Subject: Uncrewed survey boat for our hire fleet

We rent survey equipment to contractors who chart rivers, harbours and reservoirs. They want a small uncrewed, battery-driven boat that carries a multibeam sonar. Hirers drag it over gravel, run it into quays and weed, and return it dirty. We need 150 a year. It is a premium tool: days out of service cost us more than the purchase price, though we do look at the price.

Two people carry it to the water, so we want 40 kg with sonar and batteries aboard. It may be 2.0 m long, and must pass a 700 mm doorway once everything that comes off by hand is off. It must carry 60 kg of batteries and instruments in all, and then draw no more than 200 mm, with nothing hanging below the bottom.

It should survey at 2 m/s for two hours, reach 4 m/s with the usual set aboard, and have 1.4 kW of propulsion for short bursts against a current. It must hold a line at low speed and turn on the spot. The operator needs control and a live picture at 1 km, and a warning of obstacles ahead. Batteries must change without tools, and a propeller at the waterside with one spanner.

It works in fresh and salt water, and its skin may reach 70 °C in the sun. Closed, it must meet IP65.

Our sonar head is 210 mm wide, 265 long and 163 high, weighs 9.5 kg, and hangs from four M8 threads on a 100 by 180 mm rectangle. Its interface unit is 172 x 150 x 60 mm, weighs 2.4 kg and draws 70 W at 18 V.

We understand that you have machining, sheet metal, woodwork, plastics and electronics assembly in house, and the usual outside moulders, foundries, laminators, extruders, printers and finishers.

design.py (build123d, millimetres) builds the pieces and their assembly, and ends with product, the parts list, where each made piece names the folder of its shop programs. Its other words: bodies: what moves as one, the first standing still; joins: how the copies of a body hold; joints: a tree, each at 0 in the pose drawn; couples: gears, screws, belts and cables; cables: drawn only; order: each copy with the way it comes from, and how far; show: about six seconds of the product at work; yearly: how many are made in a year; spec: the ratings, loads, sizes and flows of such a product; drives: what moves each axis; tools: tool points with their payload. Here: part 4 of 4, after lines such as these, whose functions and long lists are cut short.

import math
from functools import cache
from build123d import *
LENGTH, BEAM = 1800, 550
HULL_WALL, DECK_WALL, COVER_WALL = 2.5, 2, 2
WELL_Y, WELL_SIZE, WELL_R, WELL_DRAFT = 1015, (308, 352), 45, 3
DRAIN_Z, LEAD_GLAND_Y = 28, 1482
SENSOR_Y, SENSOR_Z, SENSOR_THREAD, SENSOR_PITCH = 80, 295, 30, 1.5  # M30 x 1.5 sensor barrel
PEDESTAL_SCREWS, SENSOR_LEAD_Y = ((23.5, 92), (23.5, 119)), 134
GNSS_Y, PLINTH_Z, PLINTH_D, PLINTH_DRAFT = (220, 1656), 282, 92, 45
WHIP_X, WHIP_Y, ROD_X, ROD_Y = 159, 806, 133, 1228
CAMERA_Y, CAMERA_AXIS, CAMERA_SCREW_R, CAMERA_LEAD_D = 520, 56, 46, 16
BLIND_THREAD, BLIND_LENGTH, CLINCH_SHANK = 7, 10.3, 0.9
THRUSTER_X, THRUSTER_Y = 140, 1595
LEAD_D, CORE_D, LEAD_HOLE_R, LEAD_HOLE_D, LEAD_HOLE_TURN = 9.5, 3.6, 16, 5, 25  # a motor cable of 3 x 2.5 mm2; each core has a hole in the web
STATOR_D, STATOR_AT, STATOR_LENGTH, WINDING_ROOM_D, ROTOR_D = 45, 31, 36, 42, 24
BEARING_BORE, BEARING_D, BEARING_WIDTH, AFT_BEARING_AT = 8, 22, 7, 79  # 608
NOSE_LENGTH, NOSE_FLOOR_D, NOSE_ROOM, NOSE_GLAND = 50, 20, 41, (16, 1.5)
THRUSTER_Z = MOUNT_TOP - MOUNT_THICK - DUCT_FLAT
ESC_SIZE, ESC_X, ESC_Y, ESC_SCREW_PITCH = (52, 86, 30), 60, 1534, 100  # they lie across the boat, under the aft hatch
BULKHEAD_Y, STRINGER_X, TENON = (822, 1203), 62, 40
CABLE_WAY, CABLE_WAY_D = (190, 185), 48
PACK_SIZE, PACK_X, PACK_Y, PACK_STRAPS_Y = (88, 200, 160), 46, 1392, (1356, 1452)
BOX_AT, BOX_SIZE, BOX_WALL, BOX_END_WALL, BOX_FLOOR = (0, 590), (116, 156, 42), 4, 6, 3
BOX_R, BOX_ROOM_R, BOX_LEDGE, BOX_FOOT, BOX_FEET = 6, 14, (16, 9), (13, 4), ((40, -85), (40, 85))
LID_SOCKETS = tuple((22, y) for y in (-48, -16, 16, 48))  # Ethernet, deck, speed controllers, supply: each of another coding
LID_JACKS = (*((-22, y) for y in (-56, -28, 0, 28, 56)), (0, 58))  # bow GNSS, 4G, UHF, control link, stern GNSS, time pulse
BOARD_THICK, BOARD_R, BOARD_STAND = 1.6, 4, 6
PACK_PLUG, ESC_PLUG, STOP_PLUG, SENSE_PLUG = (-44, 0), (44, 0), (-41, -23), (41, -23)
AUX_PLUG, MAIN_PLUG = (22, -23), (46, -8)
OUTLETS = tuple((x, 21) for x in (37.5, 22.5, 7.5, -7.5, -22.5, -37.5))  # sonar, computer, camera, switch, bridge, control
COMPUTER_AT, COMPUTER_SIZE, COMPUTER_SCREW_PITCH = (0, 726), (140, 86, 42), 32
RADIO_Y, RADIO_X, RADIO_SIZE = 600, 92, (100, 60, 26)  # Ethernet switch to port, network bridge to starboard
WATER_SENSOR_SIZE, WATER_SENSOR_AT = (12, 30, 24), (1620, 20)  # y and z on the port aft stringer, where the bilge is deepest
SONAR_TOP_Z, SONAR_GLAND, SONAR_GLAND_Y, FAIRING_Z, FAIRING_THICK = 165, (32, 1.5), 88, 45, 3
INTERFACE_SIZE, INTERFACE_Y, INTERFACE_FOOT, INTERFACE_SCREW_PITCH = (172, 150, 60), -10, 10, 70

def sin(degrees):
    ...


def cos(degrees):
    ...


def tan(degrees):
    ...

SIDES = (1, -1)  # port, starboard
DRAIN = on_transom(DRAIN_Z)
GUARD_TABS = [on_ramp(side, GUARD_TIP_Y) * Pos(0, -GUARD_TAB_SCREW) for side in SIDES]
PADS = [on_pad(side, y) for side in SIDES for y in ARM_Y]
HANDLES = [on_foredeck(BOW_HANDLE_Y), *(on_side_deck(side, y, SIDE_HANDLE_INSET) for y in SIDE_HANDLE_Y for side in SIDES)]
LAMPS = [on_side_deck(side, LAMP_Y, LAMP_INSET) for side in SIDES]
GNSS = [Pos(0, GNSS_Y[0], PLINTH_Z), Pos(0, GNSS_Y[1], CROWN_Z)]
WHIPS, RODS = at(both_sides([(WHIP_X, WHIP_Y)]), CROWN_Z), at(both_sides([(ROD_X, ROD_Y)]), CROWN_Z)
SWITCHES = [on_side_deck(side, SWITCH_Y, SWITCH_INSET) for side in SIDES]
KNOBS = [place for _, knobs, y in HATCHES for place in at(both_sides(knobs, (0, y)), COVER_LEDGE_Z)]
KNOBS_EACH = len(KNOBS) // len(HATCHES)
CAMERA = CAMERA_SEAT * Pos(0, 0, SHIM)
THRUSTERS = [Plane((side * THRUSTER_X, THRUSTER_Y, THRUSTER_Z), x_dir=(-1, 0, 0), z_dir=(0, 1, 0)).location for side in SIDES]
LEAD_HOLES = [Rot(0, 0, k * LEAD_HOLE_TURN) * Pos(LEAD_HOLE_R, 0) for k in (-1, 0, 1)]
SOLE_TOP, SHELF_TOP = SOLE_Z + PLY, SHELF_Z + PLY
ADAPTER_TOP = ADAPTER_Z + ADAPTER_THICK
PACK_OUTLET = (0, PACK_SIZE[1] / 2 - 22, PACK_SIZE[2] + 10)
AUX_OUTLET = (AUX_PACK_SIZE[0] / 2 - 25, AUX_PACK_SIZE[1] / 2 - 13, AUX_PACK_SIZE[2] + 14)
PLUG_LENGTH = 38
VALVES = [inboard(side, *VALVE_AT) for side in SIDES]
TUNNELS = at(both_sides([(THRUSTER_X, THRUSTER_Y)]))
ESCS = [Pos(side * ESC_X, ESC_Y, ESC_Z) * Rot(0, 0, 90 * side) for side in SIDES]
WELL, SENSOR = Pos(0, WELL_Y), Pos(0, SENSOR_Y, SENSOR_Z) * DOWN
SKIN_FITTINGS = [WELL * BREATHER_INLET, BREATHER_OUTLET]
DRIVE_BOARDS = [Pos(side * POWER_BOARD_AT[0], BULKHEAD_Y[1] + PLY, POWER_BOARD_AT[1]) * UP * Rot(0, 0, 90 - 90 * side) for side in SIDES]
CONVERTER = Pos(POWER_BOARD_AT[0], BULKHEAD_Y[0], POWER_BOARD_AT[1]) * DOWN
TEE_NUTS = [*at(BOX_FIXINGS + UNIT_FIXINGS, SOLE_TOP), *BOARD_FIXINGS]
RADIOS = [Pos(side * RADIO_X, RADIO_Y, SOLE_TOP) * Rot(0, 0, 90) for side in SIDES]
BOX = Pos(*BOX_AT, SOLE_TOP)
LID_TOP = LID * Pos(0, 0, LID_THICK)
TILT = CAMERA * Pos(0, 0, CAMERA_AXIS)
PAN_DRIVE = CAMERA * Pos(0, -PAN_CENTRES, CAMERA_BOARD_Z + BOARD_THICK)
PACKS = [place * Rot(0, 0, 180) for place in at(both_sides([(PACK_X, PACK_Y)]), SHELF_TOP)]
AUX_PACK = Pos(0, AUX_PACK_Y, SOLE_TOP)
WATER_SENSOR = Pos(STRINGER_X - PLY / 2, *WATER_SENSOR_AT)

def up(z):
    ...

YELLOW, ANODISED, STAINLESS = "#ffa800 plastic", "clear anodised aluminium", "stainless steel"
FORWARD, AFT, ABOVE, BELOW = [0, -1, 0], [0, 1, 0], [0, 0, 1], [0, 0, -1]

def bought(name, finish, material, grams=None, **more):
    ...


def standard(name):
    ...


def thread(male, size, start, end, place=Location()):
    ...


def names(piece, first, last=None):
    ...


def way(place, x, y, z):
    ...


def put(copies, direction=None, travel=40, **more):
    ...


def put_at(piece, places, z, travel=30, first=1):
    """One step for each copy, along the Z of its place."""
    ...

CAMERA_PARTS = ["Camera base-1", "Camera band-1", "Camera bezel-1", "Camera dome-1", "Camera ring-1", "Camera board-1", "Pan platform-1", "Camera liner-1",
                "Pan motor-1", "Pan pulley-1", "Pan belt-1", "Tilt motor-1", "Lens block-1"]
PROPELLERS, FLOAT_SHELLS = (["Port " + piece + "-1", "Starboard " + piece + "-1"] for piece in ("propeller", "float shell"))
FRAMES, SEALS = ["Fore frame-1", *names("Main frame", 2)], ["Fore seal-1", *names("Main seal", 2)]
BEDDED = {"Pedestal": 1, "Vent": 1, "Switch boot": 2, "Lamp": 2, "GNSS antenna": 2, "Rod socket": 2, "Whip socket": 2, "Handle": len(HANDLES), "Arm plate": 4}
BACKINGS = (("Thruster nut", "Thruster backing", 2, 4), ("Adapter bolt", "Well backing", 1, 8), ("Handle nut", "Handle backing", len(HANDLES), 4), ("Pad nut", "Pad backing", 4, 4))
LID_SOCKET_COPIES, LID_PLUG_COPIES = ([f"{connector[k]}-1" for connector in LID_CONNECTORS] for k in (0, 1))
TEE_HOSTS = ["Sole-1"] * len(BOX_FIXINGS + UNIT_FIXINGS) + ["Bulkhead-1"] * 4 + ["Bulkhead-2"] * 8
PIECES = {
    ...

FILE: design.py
    **{name: bought(f"blind self-clinching nut M{size[0]}", STAINLESS, "stainless steel 316", threads=[thread(False, size, -CLINCH_SHANK, BLIND_THREAD)])
       for size, kinds in (((4, 0.7), ("Handle nut", "Pad nut")), ((5, 0.8), ("Thruster nut",))) for name in kinds},
    "Lid shim": standard("shim ring DIN 988 3 x 6 x 1"),
    "Camera shim": standard("shim ring DIN 988 4 x 8 x 1"),
    "Adapter spacer": standard("spacer 5.3 x 10 x 2"),
    "Thruster sleeve": standard("spacer 5.3 x 8 x 3.5"),
    "Pillar seal": standard("bonded seal 12.7 x 19 x 1.5, NBR lip"),
    "Board spacer": bought("nylon spacer 4.3 x 8 x 6", "white plastic", "PA6"),
    "Pillar washer": standard("heavy washer DIN 7349 6.4 x 17 x 3"),
    "Deck washer": bought("ISO7089 M16", "white plastic", "PA6"),
    **{name: bought("GLAND M16", "black plastic", "PA6") for name in ("Nose gland", "Hull gland")},
    **{name: bought(size, "black plastic", "PA6") for size, kinds in (("ISO4035 M16x1.5", ("Drain nut", "Deck nut", "Gland nut", "Breather nut")), ("ISO4035 M12x1.5", ("Vent nut",))) for name in kinds},
    **{name: standard(size) for size, kinds in {
        "ISO7380 M3x6": ("Control board screw",), "ISO7380 M3x10": ("Lid screw",), "ISO7380 M4x25": ("Guard long screw",),
        "ISO7380 M4x8": ("Guard short screw", "Anode screw", "Controller screw", "Unit screw", "Interface screw"),
        "ISO7380 M4x10": ("Box screw", "Tab screw", "Camera screw"), "ISO7380 M4x12": ("Board screw",), "ISO7380 M4x14": ("Pad screw",),
        "ISO7380 M5x12": ("Fairing screw",), "ISO7380 M5x18": ("Thruster bolt",),
        "ISO10642 M4x10": ("Duct screw",), "ISO10642 M4x30": ("Pod screw",),
        "ISO4762 M4x16": ("Handle screw",), "STUD M5x18": ("Adapter bolt",), "ISO4762 M6x16": ("Pillar screw",), "TAPPING 3.5x13": ("Pedestal screw",),
        "ISO7089 M4": ("Camera washer", "Controller washer"), "ISO7089 M6": ("Propeller washer",), "ISO7040 M6": ("Propeller nut",), "ISO7040 M5": ("Adapter nut",),
        "ISO4035 M10x1": ("Valve nut",), "ISO2338 3x14": ("Drive pin",), "CLINCH M5": ("Clinch nut",)}.items() for name in kinds},
}

# Shells, frames and backing plates are bonded with methacrylate, but the long backings of thrusters, well and rod antennas meet the shells on foam tape.
# Machine screws and the pods' caps go in with medium thread locker; the propeller nuts take 1 N m, the thruster bolts 2 N m.
# Clinch nuts hold by the metal that flows into their undercut, not by a tight shank
JOINS = [
    ["Deck-1", "Hull-1", "glue"], ["Rub rail-1", "Hull-1", "glue"], ["Rub rail-1", "Deck-1", "glue"],
    *([copy, "Hull-1", "glue"] for copy in (*names("Bulkhead", 2), *names("Fore stringer", 2), *names("Aft stringer", 2), *names("Thruster tape", 2), *names("Tab nut", 2), "Well trunk-1")),
    *([copy, "Well backing-1", "glue"] for copy in ("Well tape-1", *names("Ear bond", 4))),
    *([copy, f"Bearer-{k // 2 + 1}", "glue"] for k, copy in enumerate(names("Ear bond", 4))),
    ["Well tape-1", "Well trunk-1", "glue"], ["Rod tape-1", "Rod backing-1", "glue"],
    *([bearer, copy, "glue"] for bearer in names("Bearer", 2) for copy in names("Bulkhead", 2)),
    *([copy, "Deck-1", "glue"] for copy in (*FRAMES, *names("Bulkhead", 2), *names("Handle backing", len(HANDLES)), *names("Pad backing", 4), "Rod tape-1")),
    # What passes a shell is held by its nut or screws, and bedded in a marine sealant that can be cut again
    *([copy, "Deck-1", "glue"] for kind, count in BEDDED.items() for copy in names(kind, count)),
    *([copy, "Hull-1", "glue"] for copy in ("Drain socket-1", *names("Hull gland", 2))),
    *([f"Air valve-{n}", f"Float panel-{n}", "glue"] for n in (1, 2)), ["Bow sensor-1", "Pedestal-1", "glue"],
    ["Breather fitting-1", "Well trunk-1", "glue"], ["Breather fitting-2", "Deck-1", "glue"],
    # The thrusters' plates and sleeves lie in that sealant, and their bolts go in with it on the shank and under the head
    *([f"Mount bedding-{n}", copy, "glue"] for n in (1, 2) for copy in ("Hull-1", f"Mount plate-{n}", *names("Thruster sleeve", 4 * n - 3, 4 * n))),
    *([bolt, copy, "glue"] for k, bolt in enumerate(names("Thruster bolt", 8)) for copy in (f"Thruster sleeve-{k + 1}", f"Mount plate-{k // 4 + 1}")),
    # Pressed, bonded and strapped parts
    ["Water sensor-1", "Aft stringer-1", "glue"],
    *([copy, f"{backing}-{k // each + 1}", "press"] for nut, backing, plates, each in BACKINGS for k, copy in enumerate(names(nut, plates * each))),
    *([copy, "Sole-1", "glue"] for copy in (*names("Fore stringer", 2), "Instrument nest-1")),
    *([copy, "Shelf-1", "glue"] for copy in (*names("Aft stringer", 2), "Pack nest-1")),
    *([copy, host, "press"] for copy, host in zip(names("Tee nut", len(TEE_NUTS)), TEE_HOSTS)),
    *(["Breather tube-1", copy, "press"] for copy in names("Breather fitting", 2)),
    *([seal, frame, "glue"] for seal, frame in zip(SEALS, FRAMES)),
    *([copy, FRAMES[k // KNOBS_EACH], "glue"] for k, copy in enumerate(names("Knob socket", len(KNOBS)))),
    *([copy, f"Arm plate-{k // 2 + 1}", "press"] for k, copy in enumerate(names("Clinch nut", 8))),
    *([copy, f"Float panel-{k // 2 + 1}", "glue"] for k, copy in enumerate(names("Arm", 4))),
    *([copy, f"Float panel-{k + 1}", "glue"] for kinds in (FLOAT_SHELLS, names("Float edging", 2)) for k, copy in enumerate(kinds)),
    *([f"{length} rod antenna-1", f"{length} rod ferrule-1", "glue"] for length in ("Short", "Long")),  # they come bonded
    # The straps are drawn tight by cam buckles, and open for a change of packs
    *([strap, held, "tie"] for strap in names("Long strap", 2) for held in (*names("Drive pack", 2), "Shelf-1")),
    ["Short strap-1", "Instrument pack-1", "tie"], ["Short strap-1", "Sole-1", "tie"],
    *(join for n in (1, 2) for join in (
        [f"Stator-{n}", f"Pod housing-{n}", "glue"], [f"Rotor-{n}", f"Shaft-{n}", "press"], [f"Drive pin-{n}", f"Shaft-{n}", "press"],
        [f"Duct vanes-{n}", f"Duct-{n}", "glue"], [f"Aft stringer-{n}", f"Thruster backing-{n}", "glue"], [f"Thruster tape-{n}", f"Thruster backing-{n}", "glue"],
        *([copy, f"Shaft-{n}", "press"] for copy in names("Bearing inner ring", 2 * n - 1, 2 * n)),
        *([copy, f"Tail cone-{n}", "press"] for copy in names("Lip seal", 2 * n - 1, 2 * n)))),
]


def thruster_steps(n):
    """Builds one thruster on the bench."""
    fore, aft = 2 * n - 1, 2 * n
    return [
        {"group": f"rotor {n}", "steps": [
            put(f"Shaft-{n}"), put(f"Rotor-{n}", FORWARD, 60), put([f"Bearing inner ring-{fore}", f"Bearing outer ring-{fore}"], FORWARD, 20),
            put([f"Bearing inner ring-{aft}", f"Bearing outer ring-{aft}"], AFT, 75)]},
        {"group": f"tail {n}", "steps": [put(f"Tail cone-{n}"), put(f"Wave washer-{n}", FORWARD, 20), put(f"Cap ring-{aft}", FORWARD, 25)]},
        {"group": f"duct {n}", "steps": [put(f"Duct-{n}"), put(f"Duct vanes-{n}", FORWARD, 15)]},
        {"group": f"thruster {n}", "steps": [
            put(f"Pod housing-{n}"), put(f"Stator-{n}", AFT, 80), put(f"@rotor {n}", AFT, 90), put(f"@tail {n}", AFT, 90),
            put(f"Lip seal-{fore}", AFT, 55), put(f"Lip seal-{aft}", AFT, 50), put(f"Cap ring-{fore}", FORWARD, 25),
            put(f"Nose cone-{n}", FORWARD, 30), put(f"Nose gland-{n}", FORWARD, 20), put(f"Drive pin-{n}", ABOVE, 40), put(f"Strut-{fore}", ABOVE, 20),
            put(f"Mount plate-{n}", ABOVE, 20), put(f"@duct {n}", AFT, 60), put(names("Duct screw", fore, aft), ABOVE, 20), put(names("Pod screw", fore, aft), ABOVE, 40),
            put(PROPELLERS[n - 1], AFT, 60), put(f"Propeller washer-{n}", AFT, 40), put(f"Propeller nut-{n}", AFT, 40)]},
        {"group": f"guard {n}", "steps": [put(f"Weed guard-{n}"), put(f"Anode-{n}", ABOVE, 20), put(names("Anode screw", fore, aft), BELOW, 20)]},
    ]


def float_steps(n):
    """Bonds one float: its arms pass through the panel from inside, before the shell closes it."""
    inside, first = way(VALVES[n - 1], 0, 0, -1), 2 * n - 1
    return {"group": f"float {n}", "steps": [
        put(f"Float panel-{n}"), put(names("Arm", first, first + 1), way(PADS[first], 1, 0, 0), 210), put(f"Air valve-{n}", [-v for v in inside], 20),
        put(f"Valve nut-{n}", inside, 20), put(FLOAT_SHELLS[n - 1], inside, 30),
        put(f"Float edging-{n}", in_place="wound")]}  # pushed on along the seam from a roll, and its ends bonded


def backing_steps(kind, places, z, travel=10):
    """Presses the blind nuts or studs into each plate of one kind, along the Z of its place."""
    nut, backing, _, each = BACKINGS[kind]
    return [{"group": f"{backing.lower()} {k + 1}", "steps": [put(f"{backing}-{k + 1}"), put(names(nut, each * k + 1, each * k + each), way(place, 0, 0, z), travel)]}
            for k, place in enumerate(places)]


def tee_nuts_in(host):
    return [copy for copy, piece in zip(names("Tee nut", len(TEE_NUTS)), TEE_HOSTS) if piece == host]


ORDER = [
    put("Hull-1"), put(names("Tab nut", 2), ABOVE, 200),
    {"group": "trunk", "steps": [put("Well trunk-1"), *put_at("Breather fitting", SKIN_FITTINGS[:1], 1), *put_at("Breather nut", SKIN_FITTINGS[:1], -1)]},
    put("@trunk", ABOVE, 200),
    {"group": "fore bulkhead", "steps": [put("Bulkhead-1"), put(names("Grommet", 2), FORWARD, 20), put(tee_nuts_in("Bulkhead-1"), AFT, 15)]},
    {"group": "aft bulkhead", "steps": [put("Bulkhead-2"), put(names("Grommet", 3, 4), AFT, 20), put(tee_nuts_in("Bulkhead-2"), FORWARD, 15)]},
    {"group": "well frame", "steps": [put("@fore bulkhead"), put(names("Bearer", 2), AFT, 20), put("@aft bulkhead", AFT, 20)]},
    put("@well frame", ABOVE, 260), put(names("Fore stringer", 2) + names("Aft stringer", 2), ABOVE, 300),
    {"group": "sole", "steps": [put("Sole-1"), put(tee_nuts_in("Sole-1"), BELOW, 15)]}, put("@sole", ABOVE, 260), put("Instrument nest-1", ABOVE, 260),
    put("Shelf-1", ABOVE, 220), put("Pack nest-1", ABOVE, 220),
    *backing_steps(0, TUNNELS, 1), *backing_steps(1, [WELL], -1, 25), put("Well tape-1", ABOVE, 80), put("@well backing 1", ABOVE, 80),
    put(names("Ear bond", 4), in_place="poured"),  # injected under the ears once the plate has been pressed home on its tape
    put(names("Thruster tape", 2), ABOVE, 160), *(put(f"@thruster backing {n}", ABOVE, 160) for n in (1, 2)),
    *put_at("Drain socket", [DRAIN], 1), *put_at("Drain nut", [DRAIN], -1, 15), *put_at("Drain plug", [DRAIN], 1),
    put(names("Hull gland", 2), ABOVE, 160), put(names("Gland nut", 2), BELOW, 100),

    *thruster_steps(1), *thruster_steps(2), put(names("Mount bedding", 2), in_place="poured"), put(names("Thruster sleeve", 8), BELOW, 100),
    put("@thruster 1", BELOW, 110), put("@thruster 2", BELOW, 110), put(names("Thruster bolt", 8), BELOW, 100),  # while the sealant is wet
    put(["Strut-2", "Strut-4"], BELOW, 30), put("@guard 1", BELOW, 60), put("@guard 2", BELOW, 60),
    put(names("Guard long screw", 4) + names("Guard short screw", 4), BELOW, 35),
    *put_at("Tab screw", GUARD_TABS, -1),
    put(names("Speed controller", 2), ABOVE, 160), put(names("Controller washer", 4), ABOVE, 160), put(names("Controller screw", 4), ABOVE, 160),
    put("Water sensor-1", ABOVE, 160),

    {"group": "lid", "steps": [put("Box lid-1"), put(LID_SOCKET_COPIES + names("Lid jack", len(LID_JACKS)), ABOVE, 20)]},
    {"group": "control box", "steps": [put("Control box-1"), put("Control board-1", ABOVE), put(names("Control board screw", 4), ABOVE), put("Lid seal-1", ABOVE),
                                       put(names("Lid shim", 4), ABOVE), put("@lid", ABOVE), put(names("Lid screw", 4), ABOVE)]},
    put(names("Board spacer", 4), FORWARD, 20), put("Converter board-1", FORWARD, 20), put(names("Board screw", 4), FORWARD, 20),
    put(names("Board spacer", 5, 12), AFT, 20), put(names("Drive board", 2), AFT, 20), put(names("Board screw", 5, 12), AFT, 20),
    put("@control box", ABOVE, 200), put(names("Box screw", 4), ABOVE, 200),
    put(["Logging computer-1", "Ethernet switch-1", "Network bridge-1"], ABOVE, 200), put(names("Unit screw", 8), ABOVE, 200),
    put(LID_PLUG_COPIES + names("Coax plug", len(LID_JACKS)), ABOVE, 120),

    {"group": "bow sensor", "steps": [put("Pedestal-1"), put(["Bow sensor-1", "Sensor face-1"], path=[[0, 14.7, 0], [0, 0, -70]]), put("Hood-1", FORWARD, 25)]},
    *({"group": f"frame {k + 1}", "steps": [put(frame), put(names("Knob socket", KNOBS_EACH * k + 1, KNOBS_EACH * (k + 1)), BELOW, 20), put(seal, ABOVE, 20)]}
      for k, (frame, seal) in enumerate(zip(FRAMES, SEALS))),
    *({"group": f"arm plate {n}", "steps": [put(f"Arm plate-{n}"), put(names("Clinch nut", 2 * n - 1, 2 * n), way(pad, 0, 0, -1), 10)]} for n, pad in enumerate(PADS, 1)),
    *backing_steps(2, HANDLES, -1), *backing_steps(3, PADS, -1),
    {"group": "deck", "steps": [
        put("Deck-1"), *(put(f"@frame {n}", ABOVE, 30) for n in (1, 2, 3)), put("Rod tape-1", BELOW, 60), put("Rod backing-1", BELOW, 60),
        *(put(f"@{name} backing {k + 1}", way(place, 0, 0, -1), 60) for name, places in (("handle", HANDLES), ("pad", PADS)) for k, place in enumerate(places)),
        *put_at("Handle", HANDLES, 1), *(put(names("Handle screw", 4 * k + 1, 4 * k + 4), way(place, 0, 0, 1), 30) for k, place in enumerate(HANDLES)),
        *(step for k, pad in enumerate(PADS) for step in (put(f"@arm plate {k + 1}", way(pad, 0, 0, 1), 60), put(names("Pad screw", 4 * k + 1, 4 * k + 4), way(pad, 0, 0, 1), 60))),
        put("@bow sensor", ABOVE, 30), put(names("Pedestal screw", 4), way(HANDLES[0], 0, 0, -1), 50),
        *(put([f"Lamp-{n}", f"Lamp lens-{n}"], way(place, 0, 0, 1), 30) for n, place in enumerate(LAMPS, 1)),
        *(put([f"GNSS antenna-{n}", f"GNSS radome-{n}"], ABOVE, 30) for n in (1, 2)), *put_at("Deck washer", LAMPS + GNSS, -1, 60), *put_at("Deck nut", LAMPS + GNSS, -1, 60),
        put([*names("Rod socket", 2), *names("Whip socket", 2), "Vent-1"], ABOVE, 70), put([*names("Rod socket nut", 2), *names("Whip socket nut", 2), "Vent nut-1"], BELOW, 60),
        put("Breather fitting-2", ABOVE, 70), put("Breather nut-2", BELOW, 60),
        *put_at("Stop switch", SWITCHES[:1], -1, 50), *put_at("Main switch", SWITCHES[1:], -1, 50), *put_at("Switch boot", SWITCHES, 1)]},
    put("@deck", ABOVE, 80), put("Rub rail-1", in_place="wound"),  # pushed on along the flange from a roll, and its ends bonded

    put("Breather tube-1", in_place="threaded"),  # through the aft bulkhead, and pushed into its two fittings
    put("Well seal-1", ABOVE, 110), put(names("Adapter spacer", 8), ABOVE, 110), put("Adapter plate-1", ABOVE, 110), put([*names("Adapter nut", 8), "Sonar gland-1"], ABOVE, 110),
    # The head's cable is passed down through the open gland and plugged in under the boat; its slack is drawn up as the head rises
    {"group": "sonar", "steps": [put("Sonar head-1"), put(names("Pillar", 4), ABOVE, 30), put(names("Pillar seal", 4), ABOVE, 15)]},
    put("@sonar", BELOW, 260), put(names("Pillar washer", 4), ABOVE, 100), put(names("Pillar screw", 4), ABOVE, 110),
    put("Fairing-1", BELOW, 60), put(names("Fairing screw", 4), BELOW, 60),
    put("Sonar interface-1", ABOVE, 100), put(names("Interface screw", 4), ABOVE, 110),
    put([*names("Drive pack", 2), "Instrument pack-1"], ABOVE, 290), put([*names("Long strap", 2), "Short strap-1"], in_place="tied"),  # threaded through the floors and buckled

    {"group": "fore cover", "steps": [put("Fore cover-1"), put(["Camera seal-1", *names("Camera shim", 3)], ABOVE, 20), put(CAMERA_PARTS, ABOVE, 20),
                                      put(names("Camera washer", 3), BELOW, 50), put(names("Camera screw", 3), BELOW, 60)]},
    put("@fore cover", ABOVE, 50), put(names("Main cover", 2), ABOVE, 50), put(names("Star knob", len(KNOBS)), ABOVE, 25),
    float_steps(1), float_steps(2),
    *(step for n in (1, 2) for step in (put(f"@float {n}", way(PADS[2 * n - 1], 1, 0, 0), 80), put(names("Hand screw", 4 * n - 3, 4 * n), way(PADS[2 * n - 1], 0, 0, 1), 20))),
    put(["Short rod ferrule-1", "Short rod antenna-1"], ABOVE, 20), put(["Long rod ferrule-1", "Long rod antenna-1"], ABOVE, 20),
    put(["Cellular whip plug-1", "Cellular whip-1"], ABOVE, 20), put("UHF whip-1", ABOVE, 20),
]


# ---------------------------------------------------------------- harness
def cable(d, finish, *corners):
    """A cable along straight runs, with bends of three and a half diameters between them."""
    points = [c.position if isinstance(c, Location) else Vector(c) for c in corners]
    ways = [(b - a).normalized() for a, b in zip(points, points[1:])]
    through = [(points[0], ways[0])]
    for corner, into, out in zip(points[1:], ways, ways[1:]):
        reach = 3.5 * d * tan(into.get_angle(out) / 2)
        through += [(corner - into * reach, into), (corner + out * reach, out)] if reach > 1 else [(corner, out)]
    through.append((points[-1], ways[-1]))
    return {"d": d, "finish": finish, "through": [["boat", [round(v, 1) for v in p], [round(v, 3) for v in w]] for p, w in through]}


def lane(side, slot, y):
    """A point of the run through the bulkheads' grommets: one slot in the middle and eight round it."""
    spread = 14 if slot else 0
    return side * (CABLE_WAY[0] + spread * cos(45 * slot)), y, CABLE_WAY[1] + spread * sin(45 * slot)


def over(end, z):
    """Comes down on a socket from that height."""
    x, y, _ = end
    return (x, y, z), end


def hop(start, end, z):
    return *over(start, z)[::-1], *over(end, z)


def fore_run(side, slot, start_y, end, z):
    """Forward along one side through the fore bulkhead, then inboard and down on a socket."""
    x, _, height = lane(side, slot, start_y)
    return (x, start_y, height), *([(x, BULKHEAD_Y[0] - 24, height)] if z != height else []), (x, Vector(end).Y, z), *over(end, z)


def into_board(side, slot, board, plug, reach):
    """From a slot of the run across the boat, and square onto a plug of a power board."""
    before = (board * Pos(*plug, BOARD_STAND + reach)).position
    return lane(side, slot, before.Y), before, board * Pos(*plug, BOARD_STAND + BOARD_THICK)


def out_of(board, plug, reach):
    return [(board * Pos(*plug, BOARD_STAND + z)).position for z in (BOARD_THICK, reach)]


def from_converter(outlet, end, reach):
    """From an outlet forward, then over a socket and down on it."""
    plug, ahead = out_of(CONVERTER, outlet, reach)
    return plug, ahead, *over(end, ahead.Z)


def lid_lead(d, x, y, high, low):
    """A loop from a socket in the lid to its plug on the board, long enough to lay the lid beside the box."""
    far, half = x - math.copysign(64, x) if x else 44, max(4.5 * d, 8)
    middle = y - math.copysign(half, y)
    return cable(d, COAX, LID_TOP * Pos(x, y, -6), *(BOX * Pos(p) for p in ((x, y, high), (far, middle + half, high), (far, middle - half, low), (x, y, low))),
                 BOX * Pos(x, y, BOX_LEDGE[1] + BOARD_THICK))


PLUG_Z = LID_TOP.position.Z + PLUG_LENGTH
TO_ETHERNET, TO_DECK, TO_CONTROLLERS, TO_SUPPLY = [(BOX_AT[0] + x, BOX_AT[1] + y, PLUG_Z) for x, y in LID_SOCKETS]
TO_BOW_GNSS, TO_CELLULAR, TO_UHF, TO_LINK, TO_STERN_GNSS, TO_PULSE = [(BOX_AT[0] + x, BOX_AT[1] + y, PLUG_Z) for x, y in LID_JACKS]
SONAR_OUT, COMPUTER_OUT, CAMERA_OUT, SWITCH_OUT, BRIDGE_OUT, CONTROL_OUT = OUTLETS
PORTS = [(RADIOS[0] * Pos(x, -16, RADIO_SIZE[2])).position for x in (-40, -24, -8, 8, 24, 40)]  # five ports, and the switch's supply
BRIDGE_DATA, BRIDGE_AERIAL, BRIDGE_SUPPLY = [(RADIOS[1] * Pos(x, 16, RADIO_SIZE[2])).position for x in (-24, 12, 40)]
COMPUTER_DATA, COMPUTER_SUPPLY = [(x, COMPUTER_AT[1] - 28, SOLE_TOP + COMPUTER_SIZE[2]) for x in (-20, 20)]
ESC_LEADS = [[(place * Pos(side * x, -32, ESC_SIZE[2])).position for x in (-14, 0, 14)] for side, place in zip(SIDES, ESCS)]  # supply, motor, signal
INTERFACE_SIDE, INTERFACE_MIDDLE, INTERFACE_SOCKET_Z = INTERFACE_SIZE[0] / 2, WELL_Y + INTERFACE_Y, ADAPTER_TOP + INTERFACE_FOOT + 12
POWER, DATA, COAX = "red rubber", "#2060b0 rubber", "black rubber"


def from_interface(side, slot, along):
    """Out of the interface's side, and down to a slot of the run."""
    x, y, _ = lane(side, slot, INTERFACE_MIDDLE + along)
    return (side * INTERFACE_SIDE, y, INTERFACE_SOCKET_Z), (x, y, INTERFACE_SOCKET_Z), lane(side, slot, y)


def from_switch(k, slot, y):
    return SWITCHES[k] * up(-DECK_WALL - 22), SWITCHES[k] * up(-58), lane(SIDES[k], slot, y)


def thruster_cables(k, side):
    """Pack to drive board, board to speed controller, controller to motor, and the two signal leads of one side."""
    board, thruster, (supply, motor, signal) = DRIVE_BOARDS[k], THRUSTERS[k], ESC_LEADS[k]
    outlet, inlet, feed = (PACKS[k] * Pos(PACK_OUTLET)).position, out_of(board, PACK_PLUG, 52), out_of(board, ESC_PLUG, 220)
    fork = thruster * up(6 - NOSE_ROOM)
    return [
        cable(8, POWER, outlet, (outlet.X, inlet[1].Y, outlet.Z), *inlet[::-1]),
        cable(8, POWER, *feed, *over(supply, feed[1].Z + 2)),
        cable(LEAD_D, COAX, *hop(motor, (side * THRUSTER_X, LEAD_GLAND_Y, THRUSTER_Z), 186), fork),
        *(cable(CORE_D, COAX, fork, thruster * hole * up(-8), thruster * hole * up(STATOR_AT - 5)) for hole in LEAD_HOLES),
        cable(3, DATA, *over(signal, 150)[::-1], *fore_run(side, 7, signal.Y, TO_CONTROLLERS, lane(side, 7, 0)[2])),
        cable(3, DATA, *into_board(side, 8, board, SENSE_PLUG, 34)[::-1], *fore_run(side, 8, 1100, TO_CONTROLLERS, CABLE_WAY[1])[1:]),
        cable(4, POWER, *from_switch(0, 2 + k, 1110), *into_board(1, 2 + k, board, STOP_PLUG, 26 + 2 * k)),
    ]


# Rails
#   32.6 V (37.8 V full), twice: a drive pack -> its own drive board (30 A fuse, relay) -> its speed controller, limited to 26 A, which gives 700 W at the shaft.
#   The two packs are never joined. Their leads are 2 x 4 mm2, the motors' 3 x 2.5 mm2.
#   18 V, 7 A: instrument pack -> converter board (10 A fuse) -> main switch on the starboard deck -> fused outlets: sonar interface, 3.9 A, and logging computer, 0.9 A.
#   12 V, 2.5 A: converter board -> camera, Ethernet switch, network bridge and control box, whose board makes 3.8 V and 3.3 V.
#   The converter board has a plug series for each job: Mini-Fit for the main switch, VH for 18 V, XH for 12 V.
# Drives and inputs
#   Each thruster motor: three phases from its speed controller through a hull gland and the nose gland; sensorless, no brake or encoder.
#   Each speed controller: pulse signal from the control board; without it the controller goes to neutral.
#   Stop switch on the port deck: one pole for each drive board. Closed, it charges the controller through a resistor, and the relay follows half a second later;
#   opened, it takes the coil's supply, and the relay, a type with a blow-out magnet for 48 V DC, cuts that thruster.
#   Each of the three packs: its voltage reaches the control board through a divider, for the read-out and the return on low battery.
#   Camera pan and tilt steppers: driven by the camera's own board, over its coiled flexible circuit; orders come by Ethernet.
#   Bow sensor, lamps and water sensor: the control box's deck socket. GNSS antennas, whips and short rod: its coaxial jacks. Long rod: the bridge.
#   Sonar head: through the adapter plate's gland to the interface, and by Ethernet to the computer. The interface has the bow receiver's time pulse by coaxial cable.
CABLES = [
    *(lead for k, side in enumerate(SIDES) for lead in thruster_cables(k, side)),
    cable(6, POWER, (start := (AUX_PACK * Pos(AUX_OUTLET)).position), start + (0, 0, 30), (150, start.Y, start.Z + 30), (150, 778, 137), *out_of(CONVERTER, AUX_PLUG, 38)[::-1]),
    cable(5, POWER, *from_switch(1, 5, 1000), *into_board(-1, 5, CONVERTER, MAIN_PLUG, 30)),
    cable(6, POWER, *from_interface(1, 4, 0), *into_board(1, 4, CONVERTER, SONAR_OUT, 36)),
    cable(5, DATA, *from_interface(-1, 4, -12), *fore_run(-1, 4, 900, PORTS[0], 195)[1:]),
    cable(4, COAX, *from_interface(-1, 3, 12), *fore_run(-1, 3, 900, TO_PULSE, 195)[1:]),
    cable(8, COAX, *(WELL * Pos(p) for p in ((0, SONAR_GLAND_Y, SONAR_TOP_Z + 25), (0, SONAR_GLAND_Y, 323), (-45, -75, 323), (70, -75, 323), (35, 125, 323),
                                             (35, 125, INTERFACE_SOCKET_Z), (35, INTERFACE_Y + INTERFACE_SIZE[1] / 2, INTERFACE_SOCKET_Z)))),  # with slack to lower the head
    cable(4, POWER, *from_converter(COMPUTER_OUT, COMPUTER_SUPPLY, 60)),
    cable(4, POWER, *from_converter(SWITCH_OUT, PORTS[5], 70)),
    cable(4, POWER, *from_converter(BRIDGE_OUT, BRIDGE_SUPPLY, 60)),
    cable(5, POWER, *from_converter(CONTROL_OUT, TO_SUPPLY, 80)),
    cable(5, DATA, *hop(PORTS[1], TO_ETHERNET, 172)),
    cable(5, DATA, *hop(PORTS[2], COMPUTER_DATA, 166)),
    cable(5, DATA, *hop(PORTS[3], BRIDGE_DATA, 204)),
    *(cable(d, finish, CAMERA * Pos(side * 3.5, 0, 12), (side * 3.5, CAMERA_Y, 300), (side * 30, 425, 300), (side * 30, 425, 245), *end)
      for side, d, finish, end in ((1, 4, POWER, ((70, 520, 245), *out_of(CONVERTER, CAMERA_OUT, 90)[::-1])), (-1, 5, DATA, over(PORTS[4], 235)))),
    cable(4, COAX, SENSOR * up(-32), (0, SENSOR_LEAD_Y, SENSOR_Z), (0, SENSOR_LEAD_Y, 215), (-110, 400, 215), (-110, TO_DECK[1], 215), *over(TO_DECK, 215)),
    *(cable(3, COAX, lamp * up(-14), lamp * up(-60), *over(TO_DECK, 215)) for lamp in LAMPS),
    cable(3, COAX, *over((WATER_SENSOR * Pos(-WATER_SENSOR_SIZE[0] / 2, 0, WATER_SENSOR_SIZE[2])).position, 150)[::-1], *fore_run(1, 5, WATER_SENSOR_AT[0], TO_DECK, 200)),
    cable(4, COAX, GNSS[0] * up(-14), (0, GNSS_Y[0], 228), (-110, 400, 228), (-110, TO_BOW_GNSS[1], 228), *over(TO_BOW_GNSS, 228)),
    cable(4, COAX, GNSS[1] * up(-14), (0, GNSS_Y[1], 230), (-150, 1610, 230), *fore_run(-1, 0, 1500, TO_STERN_GNSS, CABLE_WAY[1])),
    *(cable(4, COAX, whip * up(-14), (side * WHIP_X, WHIP_Y, 228), *over(end, 228)) for side, whip, end in zip(SIDES, WHIPS, (TO_CELLULAR, TO_UHF))),
    *(cable(4, COAX, rod * up(-14), (side * ROD_X, ROD_Y, 240), (lane(side, 1, 0)[0], 1270, 240), *fore_run(side, 1, 1270, end, 210))
      for side, rod, end in zip(SIDES, RODS, (TO_LINK, BRIDGE_AERIAL))),
    *(lid_lead(3, x, y, 29.5, 22) for x, y in LID_SOCKETS),
    *(lid_lead(1.13, x, y, 35, 33) for x, y in LID_JACKS),
]

product = {
    "name": "Uncrewed survey boat",
    "yearly": 150,
    "pieces": PIECES,
    "bodies": {
        "boat": ["Hull-1"],
        **{side + " rotor": [f"Shaft-{n}", f"Rotor-{n}", f"Drive pin-{n}", PROPELLERS[n - 1], f"Propeller washer-{n}", f"Propeller nut-{n}",
                             *names("Bearing inner ring", 2 * n - 1, 2 * n)] for n, side in enumerate(("port", "starboard"), 1)},
        "camera platform": ["Pan platform-1", "Camera liner-1", "Tilt motor-1"],
        "camera pan pulley": ["Pan pulley-1"],
        "camera block": ["Lens block-1"],
    },
    "joins": JOINS,

    "joints": [
        *({"name": side + " propeller", "type": "hinge", "on": "boat", "moves": side + " rotor", "at": list((place * up(AFT_BEARING_AT)).position), "axis": AFT}
          for side, place in zip(("port", "starboard"), THRUSTERS)),
        {"name": "camera pan", "type": "hinge", "on": "boat", "moves": "camera platform", "at": list((CAMERA * up(40)).position), "axis": ABOVE, "range": [-180, 180]},
        {"name": "pan pulley", "type": "hinge", "on": "boat", "moves": "camera pan pulley", "at": list((PAN_DRIVE * up(4)).position), "axis": ABOVE},
        {"name": "camera tilt", "type": "hinge", "on": "camera platform", "moves": "camera block", "at": list(TILT.position), "axis": [-1, 0, 0], "range": [0, 90]},
    ],
    "couples": [{"follows": "pan pulley", "drive": "camera pan", "between": ["Pan pulley-1", "Pan platform-1"], "belt": "Pan belt-1"}],
    "drives": [
        *({"joint": side + " propeller", "by": [f"Stator-{n}", f"Rotor-{n}"], "rated": 0.8, "peak": 0.95, "speed": 7000 * 6} for n, side in enumerate(("port", "starboard"), 1)),
        {"joint": "camera pan", "by": ["Pan motor-1", "Pan pulley-1"], "rated": 0.02, "peak": 0.03, "speed": 100},
        {"joint": "camera tilt", "by": ["Tilt motor-1", "Lens block-1"], "rated": 0.01, "peak": 0.015, "speed": 100},
    ],
    # 60 kg in all, packs and instruments included: the sonar in the well, and the rest shared between the bays before and behind it
    "tools": [{"on": "Adapter plate-1", "at": [0, WELL_Y, 0], "payload_kg": 12}, {"on": "Sole-1", "at": [0, BOX_AT[1], SOLE_TOP], "payload_kg": 22},
              {"on": "Shelf-1", "at": [0, PACK_Y, SHELF_TOP], "payload_kg": 26}],
    "cables": CABLES,
    "order": ORDER,
    "show": [
        {"light": True, "seconds": 0.5},
        {"move": {"port propeller": 1080, "starboard propeller": -1080, "camera pan": 100}, "seconds": 1.5, "steady": True},
        {"move": {"port propeller": 2160, "starboard propeller": -360, "camera pan": -100, "camera tilt": 60}, "seconds": 2, "steady": True},
        {"move": {"port propeller": 3600, "starboard propeller": -1800, "camera pan": 0, "camera tilt": 0}, "seconds": 2, "steady": True},
    ],
    "spec": {"size": [None, LENGTH, None], "grams": 40000, "volts": 32.6, "watts": 1400, "ip": 65, "run_hours": 2},
}
